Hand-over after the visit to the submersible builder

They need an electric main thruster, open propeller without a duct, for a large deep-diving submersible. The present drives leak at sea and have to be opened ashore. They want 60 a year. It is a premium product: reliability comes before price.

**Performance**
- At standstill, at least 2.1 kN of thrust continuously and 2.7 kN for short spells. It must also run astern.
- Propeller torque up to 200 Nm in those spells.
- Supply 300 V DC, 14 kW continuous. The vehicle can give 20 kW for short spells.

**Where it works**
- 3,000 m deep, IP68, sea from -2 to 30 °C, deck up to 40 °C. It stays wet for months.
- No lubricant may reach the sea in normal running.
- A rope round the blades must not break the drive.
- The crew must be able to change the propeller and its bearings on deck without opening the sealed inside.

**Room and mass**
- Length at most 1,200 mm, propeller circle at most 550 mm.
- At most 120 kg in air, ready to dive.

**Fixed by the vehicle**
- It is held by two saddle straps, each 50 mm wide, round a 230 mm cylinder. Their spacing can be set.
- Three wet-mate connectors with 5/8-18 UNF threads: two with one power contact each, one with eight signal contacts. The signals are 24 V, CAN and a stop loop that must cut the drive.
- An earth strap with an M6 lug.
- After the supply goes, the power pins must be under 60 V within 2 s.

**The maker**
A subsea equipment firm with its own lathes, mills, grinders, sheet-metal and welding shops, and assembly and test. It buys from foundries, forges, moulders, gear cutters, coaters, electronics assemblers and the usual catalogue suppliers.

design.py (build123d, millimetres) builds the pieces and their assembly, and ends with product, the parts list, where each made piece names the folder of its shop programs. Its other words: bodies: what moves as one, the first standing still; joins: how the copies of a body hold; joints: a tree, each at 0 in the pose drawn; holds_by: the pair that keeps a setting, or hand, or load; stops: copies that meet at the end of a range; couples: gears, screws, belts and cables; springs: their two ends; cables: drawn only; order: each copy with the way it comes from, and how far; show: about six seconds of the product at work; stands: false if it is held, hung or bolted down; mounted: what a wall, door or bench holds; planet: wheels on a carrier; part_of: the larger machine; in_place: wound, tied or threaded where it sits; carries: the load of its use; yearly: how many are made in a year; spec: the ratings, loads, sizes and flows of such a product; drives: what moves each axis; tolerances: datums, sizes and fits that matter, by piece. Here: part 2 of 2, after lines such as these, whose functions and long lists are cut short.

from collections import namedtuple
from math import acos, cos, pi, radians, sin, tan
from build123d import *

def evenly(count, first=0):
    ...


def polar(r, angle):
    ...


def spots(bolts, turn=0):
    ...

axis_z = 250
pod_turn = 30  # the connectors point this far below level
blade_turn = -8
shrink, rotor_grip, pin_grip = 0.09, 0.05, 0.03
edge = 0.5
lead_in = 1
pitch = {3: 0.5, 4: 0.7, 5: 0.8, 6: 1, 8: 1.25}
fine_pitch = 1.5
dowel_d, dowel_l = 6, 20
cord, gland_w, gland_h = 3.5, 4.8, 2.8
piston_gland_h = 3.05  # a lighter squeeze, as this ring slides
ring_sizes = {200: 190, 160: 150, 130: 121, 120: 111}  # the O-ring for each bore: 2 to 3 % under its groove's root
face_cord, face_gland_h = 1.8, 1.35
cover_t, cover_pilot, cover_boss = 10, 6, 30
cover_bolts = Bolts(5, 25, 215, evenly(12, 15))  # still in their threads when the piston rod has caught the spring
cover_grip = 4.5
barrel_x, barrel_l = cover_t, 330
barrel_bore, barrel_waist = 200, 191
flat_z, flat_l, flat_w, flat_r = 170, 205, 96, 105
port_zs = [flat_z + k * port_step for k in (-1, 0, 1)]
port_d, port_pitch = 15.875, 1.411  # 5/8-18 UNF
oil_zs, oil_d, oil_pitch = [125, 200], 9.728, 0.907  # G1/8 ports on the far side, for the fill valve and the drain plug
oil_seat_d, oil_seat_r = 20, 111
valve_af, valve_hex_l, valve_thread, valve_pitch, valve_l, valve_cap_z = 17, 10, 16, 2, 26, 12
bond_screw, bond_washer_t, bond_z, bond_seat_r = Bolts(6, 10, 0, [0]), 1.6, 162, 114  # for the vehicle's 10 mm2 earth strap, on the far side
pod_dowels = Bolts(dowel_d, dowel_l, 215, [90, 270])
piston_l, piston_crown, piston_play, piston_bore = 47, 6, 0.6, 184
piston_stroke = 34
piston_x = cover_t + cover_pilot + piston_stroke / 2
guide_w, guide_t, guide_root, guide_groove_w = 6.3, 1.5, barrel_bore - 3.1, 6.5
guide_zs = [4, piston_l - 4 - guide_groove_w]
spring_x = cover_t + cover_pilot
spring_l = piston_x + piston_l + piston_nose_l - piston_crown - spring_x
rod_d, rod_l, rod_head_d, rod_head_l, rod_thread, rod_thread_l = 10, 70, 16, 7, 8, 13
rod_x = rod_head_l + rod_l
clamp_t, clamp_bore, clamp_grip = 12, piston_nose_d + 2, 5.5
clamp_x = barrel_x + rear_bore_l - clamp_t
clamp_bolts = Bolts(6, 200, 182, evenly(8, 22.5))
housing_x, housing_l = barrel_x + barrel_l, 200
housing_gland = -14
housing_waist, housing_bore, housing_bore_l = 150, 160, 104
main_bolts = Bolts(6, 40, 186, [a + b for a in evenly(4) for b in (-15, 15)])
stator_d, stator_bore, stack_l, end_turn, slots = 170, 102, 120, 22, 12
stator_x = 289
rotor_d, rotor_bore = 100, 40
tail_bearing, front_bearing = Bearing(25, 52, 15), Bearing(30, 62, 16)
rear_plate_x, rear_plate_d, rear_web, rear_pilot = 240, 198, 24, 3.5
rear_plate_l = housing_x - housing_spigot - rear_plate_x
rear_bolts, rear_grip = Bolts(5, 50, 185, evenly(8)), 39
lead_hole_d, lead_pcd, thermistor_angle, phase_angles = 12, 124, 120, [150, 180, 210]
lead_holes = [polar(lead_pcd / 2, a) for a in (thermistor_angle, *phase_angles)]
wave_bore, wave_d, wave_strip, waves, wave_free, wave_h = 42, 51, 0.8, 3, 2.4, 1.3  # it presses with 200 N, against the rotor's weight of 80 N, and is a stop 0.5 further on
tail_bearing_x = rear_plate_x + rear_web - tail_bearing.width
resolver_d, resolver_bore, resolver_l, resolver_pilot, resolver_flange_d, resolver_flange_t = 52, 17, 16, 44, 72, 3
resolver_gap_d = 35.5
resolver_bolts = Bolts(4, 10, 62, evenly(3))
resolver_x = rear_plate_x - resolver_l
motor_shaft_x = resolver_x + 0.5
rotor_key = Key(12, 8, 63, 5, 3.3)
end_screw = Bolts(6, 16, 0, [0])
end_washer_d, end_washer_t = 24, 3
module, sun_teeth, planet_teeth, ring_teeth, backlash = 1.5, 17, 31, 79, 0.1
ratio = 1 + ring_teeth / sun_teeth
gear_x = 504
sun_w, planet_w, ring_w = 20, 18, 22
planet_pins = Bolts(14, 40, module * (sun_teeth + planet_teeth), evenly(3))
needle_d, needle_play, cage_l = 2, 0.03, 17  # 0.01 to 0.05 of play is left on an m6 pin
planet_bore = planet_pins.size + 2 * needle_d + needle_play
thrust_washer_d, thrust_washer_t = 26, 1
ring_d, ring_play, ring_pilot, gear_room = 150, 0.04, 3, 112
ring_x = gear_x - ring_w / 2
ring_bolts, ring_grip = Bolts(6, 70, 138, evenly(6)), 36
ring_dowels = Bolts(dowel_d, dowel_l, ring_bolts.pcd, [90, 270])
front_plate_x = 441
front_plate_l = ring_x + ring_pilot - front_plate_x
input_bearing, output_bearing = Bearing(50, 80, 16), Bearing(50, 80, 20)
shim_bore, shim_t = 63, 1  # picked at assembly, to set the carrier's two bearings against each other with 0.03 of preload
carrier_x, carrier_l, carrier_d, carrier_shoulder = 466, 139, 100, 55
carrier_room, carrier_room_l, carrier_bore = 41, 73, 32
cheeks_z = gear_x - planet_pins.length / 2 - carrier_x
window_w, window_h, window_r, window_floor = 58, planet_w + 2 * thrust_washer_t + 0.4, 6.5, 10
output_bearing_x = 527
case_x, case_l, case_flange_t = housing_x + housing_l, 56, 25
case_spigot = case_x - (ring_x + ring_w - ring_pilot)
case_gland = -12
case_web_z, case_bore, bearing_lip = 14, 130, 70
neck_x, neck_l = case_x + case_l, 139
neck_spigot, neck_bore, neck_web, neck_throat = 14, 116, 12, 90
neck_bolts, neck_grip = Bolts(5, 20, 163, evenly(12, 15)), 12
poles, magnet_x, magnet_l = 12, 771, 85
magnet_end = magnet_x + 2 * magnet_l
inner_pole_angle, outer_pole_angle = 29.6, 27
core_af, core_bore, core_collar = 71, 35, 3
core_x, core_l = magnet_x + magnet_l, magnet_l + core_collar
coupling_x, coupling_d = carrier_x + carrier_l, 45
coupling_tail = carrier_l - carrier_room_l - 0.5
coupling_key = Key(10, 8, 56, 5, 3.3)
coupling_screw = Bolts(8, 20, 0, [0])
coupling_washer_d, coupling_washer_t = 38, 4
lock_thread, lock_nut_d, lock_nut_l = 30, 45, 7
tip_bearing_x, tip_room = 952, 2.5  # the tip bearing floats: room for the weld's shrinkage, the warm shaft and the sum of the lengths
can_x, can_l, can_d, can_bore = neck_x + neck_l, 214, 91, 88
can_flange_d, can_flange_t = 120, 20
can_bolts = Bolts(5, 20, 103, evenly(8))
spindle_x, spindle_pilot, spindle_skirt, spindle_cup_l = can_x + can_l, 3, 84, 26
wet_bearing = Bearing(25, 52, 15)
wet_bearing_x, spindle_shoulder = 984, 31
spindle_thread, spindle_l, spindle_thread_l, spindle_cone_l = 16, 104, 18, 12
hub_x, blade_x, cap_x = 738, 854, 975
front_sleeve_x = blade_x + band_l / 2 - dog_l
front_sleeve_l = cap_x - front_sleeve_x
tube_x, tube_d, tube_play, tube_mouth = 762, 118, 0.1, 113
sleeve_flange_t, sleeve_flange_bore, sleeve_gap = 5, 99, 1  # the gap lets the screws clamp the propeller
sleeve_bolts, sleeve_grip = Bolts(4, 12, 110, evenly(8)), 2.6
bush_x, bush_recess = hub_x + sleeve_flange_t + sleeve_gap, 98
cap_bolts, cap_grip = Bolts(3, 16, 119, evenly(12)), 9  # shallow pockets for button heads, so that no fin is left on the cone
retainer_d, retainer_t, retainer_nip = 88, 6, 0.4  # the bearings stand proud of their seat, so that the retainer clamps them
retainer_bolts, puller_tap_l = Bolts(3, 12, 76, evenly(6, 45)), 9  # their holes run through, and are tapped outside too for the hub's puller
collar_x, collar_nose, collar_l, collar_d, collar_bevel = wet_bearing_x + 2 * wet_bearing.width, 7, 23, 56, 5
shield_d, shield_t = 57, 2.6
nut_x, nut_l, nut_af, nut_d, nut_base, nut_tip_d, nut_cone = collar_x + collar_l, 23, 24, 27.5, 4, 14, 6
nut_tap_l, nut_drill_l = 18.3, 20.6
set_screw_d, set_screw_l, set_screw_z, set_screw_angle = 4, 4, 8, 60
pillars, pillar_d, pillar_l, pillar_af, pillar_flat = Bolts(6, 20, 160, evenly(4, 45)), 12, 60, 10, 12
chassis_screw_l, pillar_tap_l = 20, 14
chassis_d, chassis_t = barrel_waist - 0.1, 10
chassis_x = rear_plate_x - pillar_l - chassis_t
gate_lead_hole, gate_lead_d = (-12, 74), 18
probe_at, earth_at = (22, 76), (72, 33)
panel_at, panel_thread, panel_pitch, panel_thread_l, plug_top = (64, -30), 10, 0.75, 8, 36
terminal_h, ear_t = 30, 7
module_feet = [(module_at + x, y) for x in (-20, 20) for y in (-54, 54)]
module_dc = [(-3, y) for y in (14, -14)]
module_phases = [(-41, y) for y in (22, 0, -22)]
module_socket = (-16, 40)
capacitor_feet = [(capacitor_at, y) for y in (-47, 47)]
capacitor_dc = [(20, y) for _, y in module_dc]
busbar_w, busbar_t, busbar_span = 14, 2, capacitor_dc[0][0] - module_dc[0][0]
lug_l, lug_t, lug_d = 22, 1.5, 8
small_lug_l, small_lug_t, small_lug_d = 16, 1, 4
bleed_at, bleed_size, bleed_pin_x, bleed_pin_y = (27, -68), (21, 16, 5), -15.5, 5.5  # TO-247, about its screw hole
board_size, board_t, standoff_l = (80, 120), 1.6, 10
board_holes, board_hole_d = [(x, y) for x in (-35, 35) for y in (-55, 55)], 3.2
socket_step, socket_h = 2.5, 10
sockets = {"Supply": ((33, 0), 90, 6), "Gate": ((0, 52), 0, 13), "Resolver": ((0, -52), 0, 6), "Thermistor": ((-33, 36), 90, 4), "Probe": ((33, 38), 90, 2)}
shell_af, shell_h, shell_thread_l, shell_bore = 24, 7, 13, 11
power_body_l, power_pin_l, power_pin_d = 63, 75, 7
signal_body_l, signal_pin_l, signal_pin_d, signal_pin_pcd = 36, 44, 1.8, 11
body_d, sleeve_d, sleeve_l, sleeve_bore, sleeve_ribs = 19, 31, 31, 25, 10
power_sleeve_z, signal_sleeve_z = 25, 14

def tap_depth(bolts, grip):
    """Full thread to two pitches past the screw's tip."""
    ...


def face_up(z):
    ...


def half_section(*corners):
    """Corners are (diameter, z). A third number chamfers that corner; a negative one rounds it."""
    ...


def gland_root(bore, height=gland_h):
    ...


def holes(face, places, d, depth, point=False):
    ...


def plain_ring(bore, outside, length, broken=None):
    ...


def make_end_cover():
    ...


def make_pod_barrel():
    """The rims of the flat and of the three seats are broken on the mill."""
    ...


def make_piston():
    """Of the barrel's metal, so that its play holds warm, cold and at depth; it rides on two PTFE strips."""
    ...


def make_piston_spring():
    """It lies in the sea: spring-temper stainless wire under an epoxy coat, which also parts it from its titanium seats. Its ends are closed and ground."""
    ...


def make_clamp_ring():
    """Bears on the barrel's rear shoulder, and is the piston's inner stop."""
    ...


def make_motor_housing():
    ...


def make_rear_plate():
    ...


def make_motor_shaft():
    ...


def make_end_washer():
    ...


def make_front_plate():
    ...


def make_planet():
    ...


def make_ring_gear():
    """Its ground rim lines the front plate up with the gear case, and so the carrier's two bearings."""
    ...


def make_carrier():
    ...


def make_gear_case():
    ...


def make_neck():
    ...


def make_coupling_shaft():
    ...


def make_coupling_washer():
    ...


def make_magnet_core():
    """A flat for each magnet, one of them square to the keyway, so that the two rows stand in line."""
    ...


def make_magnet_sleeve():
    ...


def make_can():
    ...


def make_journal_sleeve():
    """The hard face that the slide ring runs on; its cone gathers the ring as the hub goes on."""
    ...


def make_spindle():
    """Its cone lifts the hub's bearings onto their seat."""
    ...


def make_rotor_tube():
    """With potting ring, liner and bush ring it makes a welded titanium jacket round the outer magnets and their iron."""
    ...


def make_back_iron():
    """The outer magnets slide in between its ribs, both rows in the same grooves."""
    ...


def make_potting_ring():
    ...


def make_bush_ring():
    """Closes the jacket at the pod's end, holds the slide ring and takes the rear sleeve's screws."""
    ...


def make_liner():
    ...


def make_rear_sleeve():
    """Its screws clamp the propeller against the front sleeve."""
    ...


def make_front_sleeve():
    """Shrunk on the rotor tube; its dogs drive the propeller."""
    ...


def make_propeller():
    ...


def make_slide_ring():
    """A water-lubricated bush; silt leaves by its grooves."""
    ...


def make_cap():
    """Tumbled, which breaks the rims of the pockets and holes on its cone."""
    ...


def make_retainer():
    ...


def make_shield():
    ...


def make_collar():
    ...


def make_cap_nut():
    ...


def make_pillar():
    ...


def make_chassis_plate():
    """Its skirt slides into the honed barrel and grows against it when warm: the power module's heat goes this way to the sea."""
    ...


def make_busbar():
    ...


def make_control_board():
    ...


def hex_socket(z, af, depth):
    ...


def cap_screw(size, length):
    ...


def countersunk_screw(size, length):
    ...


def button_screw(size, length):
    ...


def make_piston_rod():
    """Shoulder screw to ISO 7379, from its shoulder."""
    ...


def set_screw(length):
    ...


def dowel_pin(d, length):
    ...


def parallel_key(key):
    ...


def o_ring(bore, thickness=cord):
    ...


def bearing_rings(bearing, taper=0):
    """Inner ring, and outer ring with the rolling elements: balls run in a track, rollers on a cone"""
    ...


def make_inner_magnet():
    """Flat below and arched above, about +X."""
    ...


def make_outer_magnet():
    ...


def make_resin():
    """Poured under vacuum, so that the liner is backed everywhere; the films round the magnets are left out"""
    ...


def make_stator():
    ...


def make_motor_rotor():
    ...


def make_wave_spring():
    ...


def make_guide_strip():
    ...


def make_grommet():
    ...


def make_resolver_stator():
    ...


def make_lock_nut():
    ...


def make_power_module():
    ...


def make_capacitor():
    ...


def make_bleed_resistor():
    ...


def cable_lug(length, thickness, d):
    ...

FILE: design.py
def make_standoff():
    with BuildPart() as standoff:
        with BuildSketch():
            RegularPolygon(5.5 / 2, 6, major_radius=False)
        extrude(amount=standoff_l)
        Cylinder(1.5, 6, align=(Align.CENTER, Align.CENTER, Align.MAX))
        holes(face_up(standoff_l), [(0, 0)], 3, 7)
    return standoff.part


def board_socket(ways):
    with BuildPart() as socket:
        Box(socket_step * (ways + 1), 5.8, socket_h, align=(Align.CENTER, Align.CENTER, Align.MIN))
        with Locations((0, 2.9, socket_h)):
            Box(socket_step, 1.6, socket_h, mode=Mode.SUBTRACT)
    return socket.part


def make_panel_socket():
    """M8 x 1 coupling to IEC 61076-2-104."""
    with BuildPart() as socket:
        with BuildSketch():
            RegularPolygon(13 / 2, 6, major_radius=False)
        extrude(amount=4)
        revolve(half_section((0, -panel_thread_l), (panel_thread, -panel_thread_l, edge), (panel_thread, 0), (8, 0), (8, 13, edge), (0, 13)), Axis.Z)
    return socket.part


def make_panel_plug():
    with BuildPart() as plug:
        revolve(half_section((8, 5), (11, 5, edge), (11, 14), (10, 14), (10, 27), (6, plug_top), (0, plug_top), (0, 13), (8, 13)), Axis.Z)
    return plug.part


def make_water_probe():
    with BuildPart() as probe:
        with BuildSketch():
            RegularPolygon(4, 6, major_radius=False)
        extrude(amount=5)
        revolve(half_section((0, -8), (5, -8, edge), (5, 12, edge), (0, 12)), Axis.Z)
    return probe.part


def make_oil_plug():
    """G1/8 to ISO 228, with its O-ring in the collar."""
    with BuildPart() as plug:
        revolve(half_section((0, -8), (oil_d, -8, edge), (oil_d, 0), (11, 0), (11, face_gland_h), (15.8, face_gland_h), (15.8, 0), (18, 0), (18, 3.5, edge), (0, 3.5)), Axis.Z)
        hex_socket(3.5, 5, 5)
    return plug.part


def make_fill_valve():
    """G1/8 to ISO 228, with its O-ring; M16 x 2 for the hose, which opens it. The poppet inside is left out"""
    with BuildPart() as valve:
        with BuildSketch():
            RegularPolygon(valve_af / 2, 6, major_radius=False)
        extrude(amount=valve_hex_l)
        revolve(half_section((0, -8), (oil_d, -8, edge), (oil_d, valve_hex_l), (valve_thread, valve_hex_l), (valve_thread, valve_l, lead_in), (0, valve_l)), Axis.Z)
        add(plain_ring(11, 15.8, face_gland_h), mode=Mode.SUBTRACT)
    return valve.part


def make_valve_cap():
    d, top = valve_thread + 4, valve_l + 4
    with BuildPart() as cap:
        revolve(half_section((valve_thread, valve_cap_z), (d, valve_cap_z, edge), (d, top, lead_in), (0, top), (0, valve_l), (valve_thread, valve_l)), Axis.Z)
    return cap.part


def make_connector_shell():
    with BuildPart() as shell:
        with BuildSketch():
            RegularPolygon(shell_af / 2, 6, major_radius=False)
        extrude(amount=shell_h)
        Cylinder(port_d / 2, shell_thread_l, align=(Align.CENTER, Align.CENTER, Align.MAX))
        add(plain_ring(17, 21.8, face_gland_h), mode=Mode.SUBTRACT)
        Hole(shell_bore / 2)
    return shell.part


def rubber_body(length, sleeve_z):
    return half_section((0, -shell_thread_l), (shell_bore, -shell_thread_l), (shell_bore, shell_h), (body_d + 2, shell_h), (body_d + 2, sleeve_z),
                        (body_d, sleeve_z), (body_d, sleeve_z + 4), (body_d + 3, sleeve_z + 4), (body_d + 3, min(length, sleeve_z + 22) - 1),
                        (body_d - 3, min(length, sleeve_z + 22) - 1), (body_d - 3, length, edge), (0, length))


def make_power_body():
    with BuildPart() as body:
        revolve(rubber_body(power_body_l, power_sleeve_z), Axis.Z)
        Hole(power_pin_d / 2)
    return body.part


def make_power_pin():
    with BuildPart() as pin:
        revolve(half_section((0, -shell_thread_l), (power_pin_d, -shell_thread_l), (power_pin_d, power_pin_l, -2.5), (0, power_pin_l)), Axis.Z)
    return pin.part


def make_signal_body():
    with BuildPart() as body:
        revolve(rubber_body(signal_body_l, signal_sleeve_z), Axis.Z)
        holes(face_up(signal_body_l), [polar(signal_pin_pcd / 2, a) for a in evenly(8)], signal_pin_d, 8)
    return body.part


def make_locking_sleeve():
    with BuildPart() as sleeve:
        revolve(half_section((body_d, 0), (sleeve_d, 0, 2), (sleeve_d, sleeve_l, lead_in), (sleeve_bore, sleeve_l), (sleeve_bore, 4), (body_d, 4)), Axis.Z)
        with PolarLocations(sleeve_d / 2 + 3.4, sleeve_ribs):
            Hole(4)
    return sleeve.part


# ---- Places

def on_axis(x, turn=0):
    return Location(Plane((x, 0, axis_z), x_dir=(0, -1, 0), z_dir=(1, 0, 0))) * Rot(0, 0, turn)


flip = Rot(180, 0, 0)
outward = Rot(0, 90, 0)
chassis = on_axis(chassis_x, pod_turn)
board_z = chassis_t + standoff_l
ports = [on_axis(barrel_x + z, pod_turn) * Pos(flat_r, 0, 0) * outward for z in port_zs]
oil_ports = [on_axis(barrel_x + z, pod_turn + 180) * Pos(oil_seat_r, 0, 0) * outward for z in oil_zs]
bond = on_axis(barrel_x + bond_z, pod_turn + 180) * Pos(bond_seat_r, 0, 0) * outward
planets = [on_axis(gear_x - planet_w / 2, a) * Pos(planet_pins.pcd / 2, 0, 0) * Rot(0, 0, a * sun_teeth / planet_teeth) for a in planet_pins.angles]
magnet_rows = [magnet_x, magnet_x + magnet_l]


def around(bolts, x, turn=0, way=Location()):
    return [on_axis(x, turn) * Pos(*spot) * way for spot in spots(bolts)]


def on_chassis(places, z, way=Location()):
    return [chassis * Pos(*place, z) * way for place in places]


def keyed(key, shaft_d, x, turn=0):
    return on_axis(x, turn) * Pos(shaft_d / 2 - key.shaft_depth, 0, 0)


def socket_place(name):
    middle, turn, _ = sockets[name]
    return chassis * Pos(*middle, board_z + board_t) * Rot(0, 0, turn)


if __name__ == "__main__":
    screw = {kind: cap_screw(*kind) for kind in [(3, 6), (3, 12), (4, 10), (4, 16), (5, 10), (5, 12), (5, 20), (5, 25), (5, 50), (6, 10), (6, 16), (6, 20), (6, 40), (6, 70), (6, 200), (8, 20)]}
    seal = {bore: o_ring(gland_root(bore)) for bore in ring_sizes}  # as stretched onto the root
    inner_6205, outer_6205 = bearing_rings(tail_bearing)
    inner_6206, outer_6206 = bearing_rings(front_bearing)
    inner_6010, outer_6010 = bearing_rings(input_bearing)
    inner_32010, outer_32010 = bearing_rings(output_bearing, taper=4)
    inner_wet, outer_wet = bearing_rings(wet_bearing)
    dowel, planet_pin, planet, pillar = dowel_pin(dowel_d, dowel_l), dowel_pin(planet_pins.size, planet_pins.length), make_planet(), make_pillar()
    needle_cage, thrust_washer = plain_ring(planet_bore - 2 * needle_d, planet_bore, cage_l), plain_ring(planet_pins.size + 0.1, thrust_washer_d, thrust_washer_t)
    inner_magnet, outer_magnet, core, drive_key = make_inner_magnet(), make_outer_magnet(), make_magnet_core(), parallel_key(coupling_key)
    hub_screw, sleeve_screw, retainer_screw = button_screw(*cap_bolts[:2]), button_screw(*sleeve_bolts[:2]), countersunk_screw(*retainer_bolts[:2])
    busbar, lug, small_lug, standoff = make_busbar(), cable_lug(lug_l, lug_t, lug_d), cable_lug(small_lug_l, small_lug_t, small_lug_d), make_standoff()
    shell, power_body, power_pin, locking_sleeve = make_connector_shell(), make_power_body(), make_power_pin(), make_locking_sleeve()
    signal_pin = dowel_pin(signal_pin_d, signal_pin_l - signal_body_l + 8)
    port_seal, plug_seal = o_ring(17.6, face_cord), o_ring(11.6, face_cord)
    guide_strip, grommet = make_guide_strip(), make_grommet()
    wet_xs = [wet_bearing_x, wet_bearing_x + wet_bearing.width]
    bar_z = -terminal_h - busbar_t
    assembly = Compound(children=[
        on_axis(barrel_x, pod_turn) * make_pod_barrel(),  # Pod barrel-1
        on_axis(0, pod_turn) * make_end_cover(),  # End cover-1
        *[p * screw[5, 25] for p in around(cover_bolts, cover_t - cover_grip, pod_turn, flip)],  # Cover screw
        on_axis(piston_x) * make_piston(),  # Piston-1
        on_axis(rod_x) * flip * make_piston_rod(),  # Piston rod-1
        on_axis(piston_x + piston_l / 2) * o_ring(gland_root(barrel_bore, piston_gland_h)),  # Piston seal-1
        on_axis(housing_x + housing_gland) * seal[barrel_bore],  # Pod seal-1
        *[on_axis(piston_x + z + (guide_groove_w - guide_w) / 2) * guide_strip for z in guide_zs],  # Guide strip
        on_axis(spring_x) * make_piston_spring(),  # Piston spring-1
        on_axis(clamp_x, pod_turn) * make_clamp_ring(),  # Clamp ring-1
        *[p * screw[6, 200] for p in around(clamp_bolts, clamp_x + clamp_t - clamp_grip, pod_turn, flip)],  # Clamp screw
        oil_ports[0] * make_fill_valve(),  # Fill valve-1
        oil_ports[0] * make_valve_cap(),  # Valve cap-1
        oil_ports[1] * make_oil_plug(),  # Oil plug-1
        bond * plain_ring(6.4, 12, bond_washer_t),  # Bond washer-1
        bond * Pos(Z=bond_washer_t) * screw[6, 10],  # Bond screw-1
        *[p * Pos(Z=face_gland_h / 2) * plug_seal for p in oil_ports],  # Plug seal
        *[p * Pos(Z=face_gland_h / 2) * port_seal for p in ports],  # Port seal
        *[p * shell for p in ports[:2]],  # Power shell
        *[p * power_body for p in ports[:2]],  # Power body
        *[p * power_pin for p in ports[:2]],  # Power pin
        *[p * Pos(Z=power_sleeve_z) * locking_sleeve for p in ports[:2]],  # Power sleeve
        ports[2] * shell,  # Signal shell-1
        ports[2] * make_signal_body(),  # Signal body-1
        *[ports[2] * Pos(*polar(signal_pin_pcd / 2, a), signal_body_l - 8) * signal_pin for a in evenly(8)],  # Signal pin
        ports[2] * Pos(Z=signal_sleeve_z) * locking_sleeve,  # Signal sleeve-1

        *[p * pillar for p in around(pillars, rear_plate_x - pillar_l, pod_turn)],  # Pillar
        chassis * make_chassis_plate(),  # Chassis plate-1
        *[p * screw[6, chassis_screw_l] for p in around(pillars, chassis_x, pod_turn, flip)],  # Chassis screw
        chassis * make_power_module(),  # Power module-1
        chassis * make_capacitor(),  # Capacitor-1
        *[p * screw[4, 16] for p in on_chassis(module_feet + capacitor_feet, -ear_t, flip)],  # Foot screw
        *[chassis * Pos(x + busbar_span / 2, y, bar_z) * busbar for x, y in module_dc],  # Busbar
        *[p * lug for p in on_chassis(capacitor_dc, bar_z, flip) + on_chassis(module_phases, -terminal_h, Rot(0, 180, 0))],  # Cable lug
        *[p * screw[5, 12] for p in on_chassis(capacitor_dc, bar_z - lug_t, flip) + on_chassis(module_phases, -terminal_h - lug_t, flip) + on_chassis(module_dc, bar_z - small_lug_t, flip)],  # Terminal screw
        *[chassis * Pos(*place, bar_z) * Rot(0, 0, turn) * flip * small_lug for place, turn in zip(module_dc, (180, -90))],  # Bleed lug
        chassis * Pos(*bleed_at) * make_bleed_resistor(),  # Bleed resistor-1
        chassis * Pos(*bleed_at, -bleed_size[2]) * flip * screw[3, 12],  # Bleed screw-1
        *[p * standoff for p in on_chassis(board_holes, chassis_t)],  # Standoff
        chassis * Pos(Z=board_z) * make_control_board(),  # Control board-1
        *[p * screw[3, 6] for p in on_chassis(board_holes, board_z + board_t)],  # Board screw
        socket_place("Supply") * board_socket(sockets["Supply"][2]),  # Supply socket-1
        socket_place("Gate") * board_socket(sockets["Gate"][2]),  # Gate socket-1
        socket_place("Resolver") * board_socket(sockets["Resolver"][2]),  # Resolver socket-1
        socket_place("Thermistor") * board_socket(sockets["Thermistor"][2]),  # Thermistor socket-1
        socket_place("Probe") * board_socket(sockets["Probe"][2]),  # Probe socket-1
        chassis * Pos(*probe_at, chassis_t) * make_water_probe(),  # Water probe-1
        chassis * Pos(*panel_at) * flip * make_panel_socket(),  # Panel socket-1
        chassis * Pos(*panel_at) * flip * make_panel_plug(),  # Panel plug-1
        chassis * Pos(*earth_at) * Rot(0, 0, -90) * flip * small_lug,  # Earth lug-1
        chassis * Pos(*earth_at, -small_lug_t) * flip * screw[5, 10],  # Earth screw-1

        on_axis(housing_x) * make_motor_housing(),  # Motor housing-1
        *[p * dowel for p in around(pod_dowels, housing_x - dowel_l / 2, pod_turn) + around(ring_dowels, ring_x + ring_w - dowel_l / 2)],  # Dowel
        on_axis(stator_x, pod_turn) * make_stator(),  # Stator-1
        on_axis(rear_plate_x, pod_turn) * make_rear_plate(),  # Rear plate-1
        *[p * screw[5, 50] for p in around(rear_bolts, rear_plate_x + rear_plate_l - rear_grip, pod_turn, flip)],  # Rear plate screw
        on_axis(tail_bearing_x - wave_h - 0.15) * make_wave_spring(),  # Wave spring-1
        *[on_axis(rear_plate_x, pod_turn) * Pos(*hole) * grommet for hole in lead_holes],  # Grommet
        on_axis(resolver_x, pod_turn) * make_resolver_stator(),  # Resolver stator-1
        *[p * screw[4, 10] for p in around(resolver_bolts, rear_plate_x - resolver_flange_t, pod_turn, flip)],  # Resolver screw
        on_axis(resolver_x) * plain_ring(resolver_bore, resolver_gap_d, resolver_l, edge),  # Resolver rotor-1
        on_axis(motor_shaft_x) * make_motor_shaft(),  # Motor shaft-1
        on_axis(stator_x) * make_motor_rotor(),  # Motor rotor-1
        keyed(rotor_key, rotor_bore, stator_x + stack_l / 2) * parallel_key(rotor_key),  # Rotor key-1
        *[on_axis(x) * inner_6205 for x in (tail_bearing_x, tip_bearing_x)],  # Bearing 6205 inner
        *[on_axis(x) * outer_6205 for x in (tail_bearing_x, tip_bearing_x)],  # Bearing 6205 outer
        on_axis(front_plate_x) * inner_6206,  # Bearing 6206 inner-1
        on_axis(front_plate_x) * outer_6206,  # Bearing 6206 outer-1
        on_axis(resolver_x - end_washer_t) * make_end_washer(),  # End washer-1
        on_axis(resolver_x - end_washer_t) * flip * screw[6, 16],  # End screw-1
        on_axis(front_plate_x) * make_front_plate(),  # Front plate-1

        *[p * planet for p in planets],  # Planet
        *[p * needle_cage for p in around(planet_pins, gear_x - cage_l / 2)],  # Needle cage
        *[p * thrust_washer for x in (gear_x - window_h / 2, gear_x + window_h / 2 - thrust_washer_t) for p in around(planet_pins, x)],  # Thrust washer
        *[p * planet_pin for p in around(planet_pins, carrier_x + cheeks_z)],  # Planet pin
        on_axis(ring_x) * make_ring_gear(),  # Ring gear-1
        *[p * screw[6, 70] for p in around(ring_bolts, ring_x - ring_grip, 0, flip)],  # Ring gear screw
        on_axis(carrier_x) * make_carrier(),  # Carrier-1
        on_axis(carrier_x - shim_t) * plain_ring(shim_bore, input_bearing.outside - 0.1, shim_t),  # Carrier shim-1
        on_axis(carrier_x) * inner_6010,  # Bearing 6010 inner-1
        on_axis(carrier_x) * outer_6010,  # Bearing 6010 outer-1
        on_axis(output_bearing_x) * inner_32010,  # Bearing 32010 inner-1
        on_axis(output_bearing_x) * outer_32010,  # Bearing 32010 outer-1
        on_axis(case_x) * make_gear_case(),  # Gear case-1
        on_axis(case_x + case_gland) * seal[housing_bore],  # Case seal-1
        *[p * screw[6, 40] for p in around(main_bolts, case_x + case_flange_t)],  # Main screw
        on_axis(neck_x) * make_neck(),  # Neck-1
        on_axis(neck_x - neck_spigot / 2) * seal[case_bore],  # Neck seal-1
        *[p * screw[5, 20] for p in around(neck_bolts, neck_x + neck_grip)],  # Neck screw

        on_axis(coupling_x) * make_coupling_shaft(),  # Coupling shaft-1
        keyed(coupling_key, carrier_bore, coupling_x - coupling_tail / 2) * drive_key,  # Coupling key-1
        *[keyed(coupling_key, core_bore, core_x + way * core_l / 2) * drive_key for way in (-1, 1)],  # Coupling key
        on_axis(carrier_x + carrier_room_l - coupling_washer_t) * make_coupling_washer(),  # Coupling washer-1
        on_axis(carrier_x + carrier_room_l - coupling_washer_t) * flip * screw[8, 20],  # Coupling screw-1
        *[p * core for p in (on_axis(core_x) * flip, on_axis(core_x))],  # Magnet core
        *[on_axis(x, a) * inner_magnet for x in magnet_rows for a in evenly(poles)],  # Inner magnet
        on_axis(core_x - core_l) * make_magnet_sleeve(),  # Magnet sleeve-1
        on_axis(core_x + core_l) * make_lock_nut(),  # Lock nut-1
        on_axis(can_x) * make_can(),  # Can-1
        on_axis(can_x - can_flange_t / 2) * seal[can_flange_d],  # Can seal-1
        *[p * screw[5, 20] for p in around(can_bolts, can_x - can_flange_t - neck_web, 0, flip)],  # Can screw
        on_axis(spindle_x) * make_spindle(),  # Spindle-1
        on_axis(can_x) * make_journal_sleeve(),  # Journal sleeve-1

        on_axis(tube_x, blade_turn) * make_rotor_tube(),  # Rotor tube-1
        on_axis(magnet_x) * make_back_iron(),  # Back iron-1
        *[on_axis(x, a - outer_pole_angle / 2) * outer_magnet for x in magnet_rows for a in evenly(poles)],  # Outer magnet
        on_axis(magnet_x) * make_resin(),  # Resin-1
        on_axis(magnet_end) * make_potting_ring(),  # Potting ring-1
        on_axis(tube_x) * make_liner(),  # Liner-1
        on_axis(bush_x, blade_turn) * make_bush_ring(),  # Bush ring-1
        on_axis(bush_x, blade_turn) * make_slide_ring(),  # Slide ring-1
        on_axis(hub_x, blade_turn) * make_rear_sleeve(),  # Rear sleeve-1
        *[p * sleeve_screw for p in around(sleeve_bolts, hub_x + sleeve_flange_t - sleeve_grip, blade_turn, flip)],  # Sleeve screw
        on_axis(blade_x, blade_turn) * make_propeller(),  # Propeller-1
        on_axis(front_sleeve_x, blade_turn) * make_front_sleeve(),  # Front sleeve-1
        on_axis(cap_x, blade_turn) * make_cap(),  # Cap-1
        *[p * hub_screw for p in around(cap_bolts, cap_x + cap_grip, blade_turn)],  # Cap screw
        *[on_axis(x) * inner_wet for x in wet_xs],  # Ceramic bearing inner
        *[on_axis(x) * outer_wet for x in wet_xs],  # Ceramic bearing outer
        on_axis(wet_bearing_x - retainer_t, blade_turn) * make_retainer(),  # Retainer-1
        *[p * retainer_screw for p in around(retainer_bolts, wet_bearing_x - retainer_t + 0.06, blade_turn, flip)],  # Retainer screw
        on_axis(collar_x + collar_nose - shield_t) * make_shield(),  # Shield-1
        on_axis(collar_x) * make_collar(),  # Collar-1
        on_axis(nut_x, blade_turn) * make_cap_nut(),  # Cap nut-1
        on_axis(nut_x + set_screw_z, blade_turn + set_screw_angle) * Pos(nut_af / 2, 0, 0) * outward * set_screw(set_screw_l),  # Set screw-1
    ])


# ---- The product

def n(piece, *numbers):
    return [f"{piece}-{k}" for k in numbers]


def every(piece, count):
    return n(piece, *range(1, count + 1))


def xyz(place):
    return [round(v, 2) for v in place.position]


def thread(male, d, lead, start, end, at=(0, 0)):
    return {"male": male, "d": d, "pitch": lead, "from": [*at, start], "to": [*at, end]}


def made(name, material, finish, **more):
    return {name: {"folder": name.lower().replace(" ", "_"), "material": material, "finish": finish, **more}}


def bought(name, what, finish="stainless steel", **more):
    return {name: {"bought": what, "finish": finish, **more}}


def bearing(name, what, grams, **more):
    return bought(f"{name} inner", what, "steel", grams=round(0.35 * grams), **more) | bought(f"{name} outer", what, "steel", grams=round(0.65 * grams), **more)


def held_to(name, size, d, z):
    return {name: {"features": [{"at": [d / 2, 0, z], "size": size}]}}


def put(copies, way=None, travel=None):
    step = {"put": [copies] if isinstance(copies, str) else copies}
    return step | {"from": [round(v, 4) for v in way], "travel": travel} if way else step


def group(name, *steps):
    return {"group": name, "steps": list(steps)}


def radial(angle):
    return [0, -cos(radians(angle)), -sin(radians(angle))]


def u_turn(start, end, z, way):
    """A half circle that leaves one place along way and comes back down on the other."""
    start, end, way = Vector(*start, z), Vector(*end, z), Vector(way)
    across = end - start
    return [(start, way), ((start + end + way * across.length) / 2, across.normalized()), (end, -way)]


def lead(d, finish, *path):
    """A cable through (point, direction) pairs given about the chassis plate."""
    turn = Location((0, 0, 0), chassis.orientation)
    return {"d": d, "finish": finish, "through": [["frame", xyz(chassis * Pos(*p)), xyz(turn * Pos(*way))] for p, way in path]}


titanium, stainless, aluminium, alloy, gear_steel = "titanium grade 2", "stainless steel 316", "aluminium 6061-T6", "alloy steel 42CrMo4", "case-hardening steel 16MnCr5"
bright = "stainless steel"
motor = "frameless brushless motor 170 x 120, 12 slots 10 poles, 300 V 14 kW, 30 Nm at 4000 rpm, 45 Nm peak, with thermistor and thermal protector"
resolver = "frameless resolver size 21, 7 V 10 kHz"
power_connector = "wet-mate bulkhead connector, 1 contact, 600 V 100 A, 5/8-18"
signal_connector = "wet-mate bulkhead connector, 8 contacts, 300 V 5 A, 5/8-18"
fill_valve = "self-sealing test coupling G1/8 to M16 x 2, with its sealing cap, stainless 316"
panel_connector = "M8 panel socket with flying leads and its keyed plug, 6 ways, 30 V 1.5 A"
REAR, FRONT = [-1, 0, 0], [1, 0, 0]
PX, MX, PY, MY, PZ, MZ = (1, 0, 0), (-1, 0, 0), (0, 1, 0), (0, -1, 0), (0, 0, 1), (0, 0, -1)
inner_magnets, outer_magnets = every("Inner magnet", 2 * poles), every("Outer magnet", 2 * poles)
socket_copies = [f"{name} socket-1" for name in sockets]
power_parts = [[f"Power {part}-{k}" for part in ("shell", "body", "pin", "sleeve")] for k in (1, 2)]
signal_parts = ["Signal shell-1", "Signal body-1", "Signal sleeve-1", *every("Signal pin", 8)]
port_tails = [(flat_r - shell_thread_l, 0, barrel_x + z - chassis_x) for z in port_zs]
socket_top = {name: (*middle, board_z + board_t + socket_h) for name, (middle, _, _) in sockets.items()}
lug_z = -terminal_h - lug_d / 2 - 0.2
bleed_z = -terminal_h - busbar_t - small_lug_d / 2 - 0.2
bleed_pins = [(bleed_at[0] + bleed_pin_x, bleed_at[1] + way * bleed_pin_y, -3) for way in (-1, 1)]
plate_z, coil_z = rear_plate_x - chassis_x, stator_x - end_turn - chassis_x
bend = 20
signal_way, earth_way = (77, -8.5), (72, 6.5)  # through the chassis plate's notch

product = {
    "name": "Deep-sea main thruster",
    "yearly": 60,
    "part_of": "submersible",
    "stands": False,
    "mounted": ["Pod barrel-1"],  # in the vehicle's saddle clamp
    "pieces": {
        **made("Pod barrel", titanium, "titanium"),
        **made("End cover", titanium, "titanium"),
        **made("Motor housing", titanium, bright),
        **made("Gear case", titanium, bright),
        **made("Neck", titanium, bright),
        **made("Can", titanium, bright),
        **made("Spindle", titanium, bright, threads=[thread(True, spindle_thread, fine_pitch, spindle_l, spindle_l - spindle_thread_l)]),
        **made("Rear sleeve", titanium, bright),
        **made("Front sleeve", titanium, bright),
        **made("Cap", titanium, bright),
        **made("Retainer", titanium, bright),
        **made("Collar", titanium, bright),
        **made("Cap nut", titanium, bright, threads=[thread(False, spindle_thread, fine_pitch, 0, nut_tap_l)]),
        **made("Propeller", "phosphor bronze", "#c2a255 bronze"),
        **made("Shield", "acetal (POM)", "black plastic"),
        **made("Piston", titanium, "titanium"),
        **made("Piston spring", stainless, "black paint"),
        **made("Clamp ring", aluminium, "aluminium"),
        **made("Chassis plate", aluminium, "aluminium"),
        **made("Pillar", "stainless steel 303", bright, threads=[thread(True, 6, pitch[6], pillar_l + pillars.length, pillar_l + 2), thread(False, 6, pitch[6], 0, pillar_tap_l)]),
        **made("Busbar", "copper", "copper"),
        **made("Control board", "FR4", "green plastic"),
        **made("Rear plate", aluminium, "aluminium", threads=[thread(False, 6, pitch[6], 0, tap_depth(pillars, 0), at) for at in spots(pillars)]),
        **made("Front plate", aluminium, "aluminium"),
        **made("Motor shaft", gear_steel, "steel"),
        **made("End washer", "steel C45", "steel"),
        **made("Planet", gear_steel, "steel"),
        **made("Ring gear", alloy, "steel"),
        **made("Carrier", alloy, "steel"),
        **made("Coupling shaft", alloy, "steel"),
        **made("Coupling washer", "steel C45", "steel"),
        **made("Magnet core", "steel C45", "steel"),
        **made("Magnet sleeve", stainless, bright),
        **made("Journal sleeve", stainless, "chrome"),
        **made("Liner", titanium, bright),
        **made("Potting ring", titanium, bright),
        **made("Bush ring", titanium, bright),
        **made("Rotor tube", titanium, bright),
        **made("Back iron", "mild steel S235", "steel"),
        **made("Slide ring", "phenolic laminate", "brown plastic"),
        **bought("Stator", motor, "copper", grams=12500),
        **bought("Motor rotor", motor, "steel", grams=5800),
        **bought("Resolver stator", resolver, "steel", grams=150),
        **bought("Resolver rotor", resolver, "steel", grams=90),

        **bought("Inner magnet", "NdFeB N48SH loaf magnet 21.6 x 6.8 x 85", "nickel", grams=82),
        **bought("Outer magnet", "NdFeB N48SH arc magnet 95.3 x 103.9 x 85", "nickel", grams=64),
        **bought("Resin", "epoxy potting resin, low viscosity", "black plastic", material="epoxy", grams=35),
        **bearing("Bearing 6205", "BEARING 6205", 128),
        **bearing("Bearing 6206", "ball bearing 6206, 30 x 62 x 16", 200),
        **bearing("Bearing 6010", "ball bearing 6010, 50 x 80 x 16", 260),
        **bearing("Bearing 32010", "tapered roller bearing 32010, 50 x 80 x 20", 370),
        **bearing("Ceramic bearing", "silicon nitride angular contact ball bearing 7205, 25 x 52 x 15", 55, material="ceramic"),
        **bought("Needle cage", "needle roller bearing cage K 14x18x17", "steel", grams=8),
        **bought("Thrust washer", "bronze thrust washer 14 x 26 x 1", "bronze", grams=3),
        **bought("Wave spring", f"wave spring washer {wave_d} x {wave_bore} x {wave_strip}, {waves} waves, free height {wave_free}, 200 N at {wave_h}", "steel", material="spring steel", flexible=True, grams=4),
        **bought("Carrier shim", "shim ring DIN 988 63 x 80 x 1", "steel", grams=15),
        **bought("Piston rod", f"shoulder screw ISO 7379 {rod_d} x {rod_l}, M{rod_thread}, stainless 316", material=stainless, grams=58,
                 threads=[thread(True, rod_thread, pitch[rod_thread], 0, -rod_thread_l)]),
        **bought("Guide strip", "PTFE piston guide strip 6.3 x 1.5, cut to length", "brown plastic", material="PTFE", flexible=True, grams=13),
        **bought("Grommet", "flanged rubber cable grommet 12 x 6 x 25", "black rubber", material="rubber NBR", grams=3),
        **bought("Lock nut", "bearing lock nut KM6, M30 x 1.5", "steel", grams=43, threads=[thread(False, lock_thread, fine_pitch, 0, lock_nut_l)]),
        **bought("Planet pin", "hardened and ground dowel pin DIN 6325 14 m6 x 40, 60 HRC", "steel", material="bearing steel 100Cr6", grams=48),
        **bought("Dowel", "ISO2338 6x20"),
        **bought("Rotor key", "parallel key DIN 6885 A 12x8x63", "steel", grams=45),
        **bought("Coupling key", "parallel key DIN 6885 A 10x8x56", "steel", grams=34),
        **{f"{name} seal": {"bought": f"O-ring {ring_sizes[bore]} x {cord}, NBR 70", "finish": "black rubber", "material": "rubber NBR"} for name, bore in [
            ("Piston", barrel_bore), ("Pod", barrel_bore), ("Case", housing_bore), ("Neck", case_bore), ("Can", can_flange_d)]},
        **bought("Port seal", f"ORING 17.6x{face_cord}", "black rubber", material="rubber NBR"),
        **bought("Plug seal", f"ORING 11.6x{face_cord}", "black rubber", material="rubber NBR"),
        **{name: {"bought": f"ISO4762 M{b.size}x{b.length}", "finish": bright, "material": stainless} for name, b in [
            ("Cover screw", cover_bolts), ("Main screw", main_bolts), ("Neck screw", neck_bolts), ("Can screw", can_bolts),
            ("Bond screw", bond_screw), ("Rear plate screw", rear_bolts), ("Resolver screw", resolver_bolts), ("Ring gear screw", ring_bolts),
            ("End screw", end_screw), ("Coupling screw", coupling_screw)]},
        **bought("Cap screw", f"ISO7380 M{cap_bolts.size}x{cap_bolts.length}", material=stainless),
        **bought("Sleeve screw", f"ISO7380 M{sleeve_bolts.size}x{sleeve_bolts.length}", material=stainless),
        **bought("Retainer screw", f"ISO10642 M{retainer_bolts.size}x{retainer_bolts.length}", material=stainless),
        **bought("Bond washer", "ISO7089 M6", material=stainless),
        **bought("Chassis screw", f"ISO4762 M6x{chassis_screw_l}"),
        **bought("Bleed screw", "ISO4762 M3x12"),
        **bought("Foot screw", "ISO4762 M4x16"),
        **bought("Terminal screw", "ISO4762 M5x12"),
        **bought("Board screw", "ISO4762 M3x6"),
        **bought("Clamp screw", f"long socket cap screw for valve stacks, DIN 912 M{clamp_bolts.size} x {clamp_bolts.length}, class 8.8", "steel", material=alloy, grams=47,
                 threads=[thread(True, clamp_bolts.size, pitch[clamp_bolts.size], 24 - clamp_bolts.length, -clamp_bolts.length)]),
        **bought("Set screw", "ISO4026 M4x4", material=stainless),
        **bought("Earth screw", "ISO4762 M5x10"),
        **bought("Oil plug", "collar plug G1/8 with O-ring groove and hexagon socket, stainless 316", material=stainless, grams=9, threads=[thread(True, oil_d, oil_pitch, 0, -8)]),
        **bought("Fill valve", fill_valve, material=stainless, grams=45, threads=[thread(True, oil_d, oil_pitch, 0, -8), thread(True, valve_thread, valve_pitch, valve_l, valve_hex_l)]),
        **bought("Valve cap", fill_valve, material=stainless, grams=22, threads=[thread(False, valve_thread, valve_pitch, valve_cap_z, valve_l)]),
        **bought("Standoff", "hexagon spacer M3 x 10, male and female", "brass", grams=2, threads=[thread(True, 3, pitch[3], 0, -6), thread(False, 3, pitch[3], standoff_l, standoff_l - 7)]),
        **bought("Power module", "IGBT power module, three-phase with isolated gate drivers and isolated fault, current, link voltage and temperature outputs, 600 V 100 A", "black plastic", grams=380,
                 threads=[thread(False, 5, pitch[5], -terminal_h, 12 - terminal_h, at) for at in module_dc + module_phases]),
        **bought("Capacitor", "DC link film capacitor 110 uF 450 V", "blue plastic", grams=120, threads=[thread(False, 5, pitch[5], -terminal_h, 12 - terminal_h, at) for at in capacitor_dc]),
        **bought("Cable lug", "crimp ring terminal 10 mm2, M5", "tin", material="copper", grams=5),
        **bought("Earth lug", "crimp ring terminal 1.5 mm2, M5", "tin", material="copper", grams=2),
        **bought("Bleed lug", "crimp ring terminal 1.5 mm2, M5", "tin", material="copper", grams=2),
        **bought("Bleed resistor", "thick-film power resistor TO-247, 4k7 100 W 700 V, insulated tab", "black plastic", grams=6),
        **bought("Panel socket", panel_connector, grams=9, threads=[thread(True, panel_thread, panel_pitch, 0, -panel_thread_l), thread(True, 8, 1, 13, 4)]),
        **bought("Panel plug", panel_connector, "black plastic", grams=7, threads=[thread(False, 8, 1, 5, 13)]),
        **bought("Water probe", "water-in-oil conductivity probe M5, 3.3 V", grams=6, threads=[thread(True, 5, pitch[5], 0, -8)]),
        **{f"{name} socket": {"bought": f"JST XH header with its keyed plug, {ways} ways, 3 A", "finish": "white plastic", "grams": 2} for name, (_, _, ways) in sockets.items()},
        **bought("Power shell", power_connector, grams=32, threads=[thread(True, port_d, port_pitch, 0, -shell_thread_l)]),
        **bought("Power body", power_connector, "black rubber", grams=22),
        **bought("Power pin", power_connector, "brass", grams=28),
        **bought("Power sleeve", power_connector, "#c8202a plastic", grams=11),
        **bought("Signal shell", signal_connector, grams=32, threads=[thread(True, port_d, port_pitch, 0, -shell_thread_l)]),
        **bought("Signal body", signal_connector, "black rubber", grams=17),
        **bought("Signal pin", signal_connector, "brass", grams=0.4),
        **bought("Signal sleeve", signal_connector, "#c8202a plastic", grams=11),
    },
    "bodies": {
        "frame": ["Pod barrel-1"],
        "hub": ["Rotor tube-1", "Propeller-1", "Rear sleeve-1", "Front sleeve-1", "Back iron-1", "Potting ring-1", "Bush ring-1", "Liner-1", "Resin-1", "Slide ring-1", "Cap-1", "Retainer-1",
                *outer_magnets, *every("Sleeve screw", 8), *every("Cap screw", 12), *every("Retainer screw", 6), *every("Ceramic bearing outer", 2)],
        "carrier": ["Carrier-1", "Coupling shaft-1", "Coupling washer-1", "Coupling screw-1", "Magnet sleeve-1", "Lock nut-1", "Bearing 6010 inner-1", "Bearing 32010 inner-1",
                    "Bearing 6205 inner-2", *inner_magnets, *every("Magnet core", 2), *every("Coupling key", 3), *every("Planet pin", 3), *every("Thrust washer", 6)],
        "rotor": ["Motor shaft-1", "Motor rotor-1", "Rotor key-1", "Resolver rotor-1", "Bearing 6205 inner-1", "Bearing 6206 inner-1", "End washer-1", "End screw-1"],
        **{f"planet {k}": [f"Planet-{k}", f"Needle cage-{k}"] for k in (1, 2, 3)},
        "piston": ["Piston-1", "Piston rod-1", "Piston seal-1", *every("Guide strip", 2)],
    },
    "joins": [
        ["Stator-1", "Motor housing-1", "press"], ["Motor rotor-1", "Motor shaft-1", "press"],
        ["Bearing 6205 inner-1", "Motor shaft-1", "press"], ["Bearing 6206 inner-1", "Motor shaft-1", "press"], ["Bearing 6205 inner-2", "Coupling shaft-1", "press"],
        ["Bearing 6010 inner-1", "Carrier-1", "press"], ["Bearing 32010 inner-1", "Carrier-1", "press"],
        *[[pin, "Carrier-1", "press"] for pin in every("Planet pin", 3)],
        *[[pin, "Motor housing-1", "press"] for pin in n("Dowel", 1, 2)], *[[pin, "Gear case-1", "press"] for pin in n("Dowel", 3, 4)],
        ["Spindle-1", "Can-1", "weld"],  # TIG all round, then a helium leak test
        ["Journal sleeve-1", "Can-1", "press"],  # shrunk on at 150 C
        ["Shield-1", "Collar-1", "snap"],
        ["Back iron-1", "Rotor tube-1", "press"], ["Front sleeve-1", "Rotor tube-1", "press"],  # both shrunk
        *[[ring, wall, "weld"] for ring in ("Potting ring-1", "Bush ring-1") for wall in ("Rotor tube-1", "Liner-1")],  # by laser in copper chills, which leaves the magnets under 100 C; dressed flush, then a helium leak test
        ["Slide ring-1", "Bush ring-1", "glue"],
        *[[ring, "Cap-1", "press"] for ring in every("Ceramic bearing outer", 2)],
        *[[grommet, "Rear plate-1", "press"] for grommet in every("Grommet", 4)],
        ["Lock nut-1", "Coupling shaft-1", "glue"], ["Coupling screw-1", "Coupling shaft-1", "glue"], ["End screw-1", "Motor shaft-1", "glue"],
        *[[magnet, f"Magnet core-{k // poles + 1}", "glue"] for k, magnet in enumerate(inner_magnets)],
        *[["Magnet sleeve-1", core, "glue"] for core in every("Magnet core", 2)],
        *[[potted, "Back iron-1", "glue"] for potted in [*outer_magnets, "Resin-1"]],
        *[[socket, "Control board-1", "solder"] for socket in socket_copies],
    ],
    "tolerances": {  # the shrink seats of stator and front sleeve, and the ring gear's pilots
        **held_to("Motor housing", "H7", stator_d - shrink, stator_x + stack_l / 2 - housing_x),
        **held_to("Rotor tube", "h7", tube_d + shrink, front_sleeve_x + front_sleeve_l / 2 - tube_x),
        **held_to("Front plate", "H7", ring_d, front_plate_l - ring_pilot / 2),
        **held_to("Gear case", "H7", ring_d, ring_pilot / 2 - case_spigot),
    },
    "joints": [
        {"name": "propeller", "type": "hinge", "on": "frame", "moves": "hub", "at": [blade_x, 0, axis_z], "axis": FRONT},
        {"name": "carrier", "type": "hinge", "on": "frame", "moves": "carrier", "at": [gear_x, 0, axis_z], "axis": FRONT},
        {"name": "motor", "type": "hinge", "on": "frame", "moves": "rotor", "at": [stator_x + stack_l / 2, 0, axis_z], "axis": FRONT},
        *[{"name": f"planet {k}", "type": "hinge", "on": "carrier", "moves": f"planet {k}", "at": xyz(p), "axis": FRONT} for k, p in enumerate(around(planet_pins, gear_x), 1)],
        {"name": "compensator", "type": "slide", "on": "frame", "moves": "piston", "at": [piston_x, 0, axis_z], "axis": FRONT,
         "range": [-piston_stroke / 2, piston_stroke / 2], "holds_by": "load"},
    ],
    "stops": [{"joint": "compensator", "at": -piston_stroke / 2, "between": ["Piston-1", "End cover-1"]},
              {"joint": "compensator", "at": piston_stroke / 2, "between": ["Piston-1", "Clamp ring-1"]}],
    "springs": [{"copy": "Piston spring-1", "from": ["frame", [spring_x, 0, axis_z]], "to": ["piston", [spring_x + spring_l, 0, axis_z]]}],
    "couples": [
        {"follows": "carrier", "drive": "propeller", "ratio": 1, "between": ["Inner magnet-1", "Outer magnet-1"]},  # no teeth: the magnets pull through the can's wall, and slip at about 270 Nm
        {"follows": "motor", "drive": "carrier", "ratio": ratio, "between": ["Motor shaft-1", "Planet-1"], "planet": True},
        *[{"follows": f"planet {k}", "drive": "carrier", "ratio": -ring_teeth / planet_teeth, "between": [f"Planet-{k}", "Ring gear-1"], "planet": True} for k in (1, 2, 3)],
    ],
    # The motor's 30 Nm make 169 Nm, of which gears, bearings, oil and the can's eddy currents take 14. At the bollard 155 Nm gives 2.4 kN at 630 rpm,
    # and the controller's limit of 200 Nm gives 3.1 kN at 710 rpm, the motor's 4000.
    "drives": [{"joint": "propeller", "by": ["Stator-1", "Motor rotor-1"], "rated": 155, "peak": 200, "speed": 4250}],
    "carries": [{"on": ["Propeller-1"], "newtons": 3100, "way": REAR}],
    # Rails. 300 V DC, 47 A (62 A for short spells) from the vehicle's fuse, precharge and stop contactor: one power connector each pole, 10 mm2 leads to the capacitor, busbars to the power module.
    # The bleed resistor lies across the busbars by its two leads: 19 W, and the pins are under 60 V within 0.9 s of the supply's going.
    # 24 V DC, 0.5 A from the vehicle: signal connector, panel plug, supply lead, control board, whose converter makes 15 V, 1 A for the gate drivers and the resolver's exciter, then 5 V and 3.3 V.
    # Motor: power module, three 10 mm2 phase leads, 60 A peak at rated torque and 76 A at most. Power module's gates, fault, currents, link voltage and temperature: gate lead to the control board.
    # All of these are isolated in the module, tested at 2.5 kV, so that the board, the 24 V and CAN stay clear of the 300 V; its drivers take 0.2 A of the 15 V.
    # Earth: the vehicle's 10 mm2 strap goes under the bond screw, whatever is plugged in. The signal connector's two spare contacts join the chassis plate to its insulation monitor.
    # Resolver, winding thermistor with thermal protector, and water probe: a lead each to their socket on the control board.
    # Stop: the vehicle's stop loop comes in with CAN on the supply lead; when it or the thermal protector opens, or the controller is in reset, the board's gate buffer is off. There is no brake.
    "cables": [
        lead(6, "red rubber", (port_tails[0], MX), ((capacitor_dc[0][0] + lug_l, capacitor_dc[0][1], lug_z - busbar_t), MX)),
        lead(6, "black rubber", (port_tails[1], MX), ((70, -5, -16), (0, -0.3, -1)), ((capacitor_dc[1][0] + lug_l + 6, capacitor_dc[1][1], lug_z - busbar_t), MX),
             ((capacitor_dc[1][0] + lug_l, capacitor_dc[1][1], lug_z - busbar_t), MX)),
        *[lead(6, "orange rubber", ((x - lug_l, y, lug_z), MX), ((x - lug_l - bend, y, lug_z + bend), PZ), ((x - lug_l - bend, y, chassis_t), PZ),
               ((*polar(lead_pcd / 2, a), plate_z - 2), PZ), ((*polar(lead_pcd / 2, a), coil_z), PZ)) for (x, y), a in zip(module_phases, phase_angles)],
        lead(4, "grey rubber", (Vector(port_tails[2]) - (0, 2, 0), MX), ((*signal_way, 38), MZ), *u_turn(signal_way, panel_at, -plug_top, MZ)),
        lead(4, "grey rubber", ((*panel_at, panel_thread_l), PZ), *u_turn(panel_at, sockets["Supply"][0], socket_top["Supply"][2], PZ)),
        lead(3, "green rubber", (Vector(port_tails[2]) + (0, 2, 0), MX), ((*earth_way, 35), MZ), ((*earth_way, 8), MZ),
             ((earth_at[0], earth_at[1] - small_lug_l, -small_lug_d / 2 - 0.2), PY)),
        lead(2, "red rubber", ((module_dc[0][0] - small_lug_l, module_dc[0][1], bleed_z), MX), ((-28, 4, bleed_z), MY), ((-28, -45, bleed_z), MY), (bleed_pins[0], PX)),
        lead(2, "black rubber", ((module_dc[1][0], module_dc[1][1] - small_lug_l, bleed_z), MY), ((-1, -64, -18), PZ), (bleed_pins[1], PX)),
        lead(4, "grey rubber", *u_turn(sockets["Gate"][0], gate_lead_hole, socket_top["Gate"][2], PZ), *u_turn(gate_lead_hole, module_socket, -terminal_h, MZ)),
        lead(4, "grey rubber", (socket_top["Resolver"], PZ), ((0, -resolver_d / 2, resolver_x + 5 - chassis_x), PY)),
        lead(3, "white rubber", (socket_top["Thermistor"], PZ), ((*polar(lead_pcd / 2, thermistor_angle), plate_z - 2), PZ), ((*polar(lead_pcd / 2, thermistor_angle), coil_z), PZ)),
        lead(2, "white rubber", *u_turn(sockets["Probe"][0], probe_at, socket_top["Probe"][2], PZ), ((*probe_at, chassis_t + 12), MZ)),
    ],
    "order": [
        put("Gear case-1"),
        put("Case seal-1", REAR, 30),
        put("Bearing 32010 outer-1", REAR, 45),
        *[group(f"planet {k}", put(f"Planet-{k}"), put(f"Needle cage-{k}", REAR, 25), put(f"Thrust washer-{k}", REAR, 10), put(f"Thrust washer-{k + 3}", FRONT, 10)) for k in (1, 2, 3)],
        group("coupling shaft", put("Coupling shaft-1"), put(every("Coupling key", 3), radial(0), 15)),
        group("carrier", put("Carrier-1"), put("Bearing 32010 inner-1", FRONT, 85), put("@coupling shaft", FRONT, 75), put("Coupling washer-1", REAR, 80), put("Coupling screw-1", REAR, 100),
              *[put(f"@planet {k}", radial(a), 45) for k, a in enumerate(planet_pins.angles, 1)], put(every("Planet pin", 3), REAR, 65),
              put(["Bearing 6010 inner-1", "Bearing 6010 outer-1"], REAR, 25)),
        put("@carrier", REAR, 470),
        put(n("Dowel", 3, 4), REAR, 25),
        put("Ring gear-1", REAR, 60),
        group("motor shaft", put("Motor shaft-1"), put("Rotor key-1", radial(0), 15), put("Motor rotor-1", REAR, 190),
              put(["Bearing 6205 inner-1", "Bearing 6205 outer-1"], REAR, 45), put(["Bearing 6206 inner-1", "Bearing 6206 outer-1"], FRONT, 80),
              put("Front plate-1", FRONT, 80), put("Carrier shim-1", FRONT, 60)),
        put("@motor shaft", REAR, 65),
        put(every("Ring gear screw", 6), REAR, 90),
        group("motor housing", put("Motor housing-1"), put("Stator-1", REAR, 150), put("Pod seal-1", REAR, 50), put(n("Dowel", 1, 2), REAR, 20)),
        put("@motor housing", REAR, 320),
        put(every("Main screw", 8), FRONT, 45),
        group("rear plate", put("Rear plate-1"), put("Wave spring-1", FRONT, 45), put(every("Grommet", 4), REAR, 35)),
        put("@rear plate", REAR, 70),
        put(every("Rear plate screw", 8), REAR, 60),
        put("Resolver rotor-1", REAR, 20),
        put("End washer-1", REAR, 10),
        put("End screw-1", REAR, 25),
        put("Resolver stator-1", REAR, 35),
        put(every("Resolver screw", 3), REAR, 15),
        put(every("Pillar", 4), REAR, 25),
        group("board", put("Control board-1"), put(socket_copies, FRONT, 15)),
        group("driver", put("Chassis plate-1"), put(["Power module-1", "Capacitor-1", "Bleed resistor-1"], REAR, 60), put([*every("Foot screw", 6), "Bleed screw-1"], REAR, 65),
              put(every("Busbar", 2), REAR, 25), put(every("Bleed lug", 2), REAR, 25), put(n("Terminal screw", 6, 7), REAR, 35), put("Panel socket-1", REAR, 65),
              put([*every("Standoff", 4), "Water probe-1"], FRONT, 15), put("@board", FRONT, 15), put(every("Board screw", 4), FRONT, 15)),
        put("@driver", REAR, 40),
        put(n("Cable lug", 3, 4, 5), REAR, 25),  # on the stator's leads
        put(n("Terminal screw", 3, 4, 5), REAR, 35),
        put(every("Chassis screw", 4), REAR, 75),  # tightened once the barrel has centred the plate
        group("barrel", put("Pod barrel-1"), put(every("Port seal", 3), radial(pod_turn), 15), *[put(parts, radial(pod_turn), 30) for parts in (*power_parts, signal_parts)],
              put([*every("Plug seal", 2), "Bond washer-1"], radial(pod_turn + 180), 15), put(["Fill valve-1", "Oil plug-1", "Bond screw-1"], radial(pod_turn + 180), 20)),
        put("@barrel", REAR, 240),
        put([*n("Cable lug", 1, 2), "Earth lug-1", "Panel plug-1"], REAR, 170),  # on the connectors' leads, reached through the barrel's open end
        put([*n("Terminal screw", 1, 2), "Earth screw-1"], REAR, 180),
        put("Clamp ring-1", REAR, 110),
        put(every("Clamp screw", 8), REAR, 300),
        group("compensator", put("Piston-1"), put("Piston seal-1", REAR, 35), put(every("Guide strip", 2)) | {"in_place": "wound"}, put("Piston spring-1", REAR, 90),
              put("End cover-1", REAR, 20), put("Piston rod-1", REAR, 100)),  # a press holds the cover down on the spring until the rod is in
        put("@compensator", REAR, 110),
        put(every("Cover screw", 12), REAR, 40),
        *[group(f"{which} core", put(f"Magnet core-{row + 1}"), *[put(inner_magnets[row * poles + k], radial(a), 15) for k, a in enumerate(evenly(poles))])
          for row, which in enumerate(("first", "second"))],
        put("@first core", FRONT, 210),
        put("@second core", FRONT, 120),
        put("Lock nut-1", FRONT, 30),
        put("Magnet sleeve-1", FRONT, 210),
        put(["Bearing 6205 inner-2", "Bearing 6205 outer-2"], FRONT, 20),
        group("can", put("Can-1"), put("Spindle-1", FRONT, 15), put("Journal sleeve-1", FRONT, 330), put("Can seal-1", REAR, 20)),
        group("neck", put("Neck-1"), put("@can", FRONT, 30), put(every("Can screw", 8), REAR, 150), put("Neck seal-1", REAR, 15)),
        put("@neck", FRONT, 390),
        put(every("Neck screw", 12), FRONT, 35),
        # Through the fill valve the pod is evacuated and filled with about 7 litres of insulating oil, until the rod's head is flush; the oil is no piece
        put("Valve cap-1", radial(pod_turn + 180), 20),
        group("cap", put("Cap-1"), put(["Ceramic bearing inner-2", "Ceramic bearing outer-2"], REAR, 50), put(["Ceramic bearing inner-1", "Ceramic bearing outer-1"], REAR, 35),
              put("Retainer-1", REAR, 20), put(every("Retainer screw", 6), REAR, 25)),
        group("hub", put("Rotor tube-1"), put("Potting ring-1", FRONT, 40), put("Back iron-1", REAR, 190), put("Front sleeve-1", REAR, 225), put("Liner-1", REAR, 205),
              put(outer_magnets[poles:], REAR, 190), put(outer_magnets[:poles], REAR, 105), put("Resin-1") | {"in_place": "poured"},
              put("Bush ring-1", REAR, 15), put("Slide ring-1", REAR, 20), put("Propeller-1", REAR, 155), put("Rear sleeve-1", REAR, 100), put(every("Sleeve screw", 8), REAR, 20),
              put("@cap", FRONT, 20), put(every("Cap screw", 12), FRONT, 50)),
        put("@hub", FRONT, 320),
        group("collar", put("Collar-1"), put("Shield-1", REAR, 15)),
        put("@collar", FRONT, 40),
        put("Cap nut-1", FRONT, 20),
        put("Set screw-1", radial(blade_turn + set_screw_angle), 10),
    ],
    "show": [{"move": {"propeller": 1080}, "seconds": 3, "steady": True}, {"move": {"compensator": 12}, "seconds": 1}, {"move": {"propeller": 360}, "seconds": 2, "steady": True}],
    "spec": {
        "size": [1060, None, None],
        "grams": 100000,
        "volts": 300, "watts": 14000, "ip": 68,
        "loads": [{"joint": "propeller", "newton_metres": 200}],
    },
}
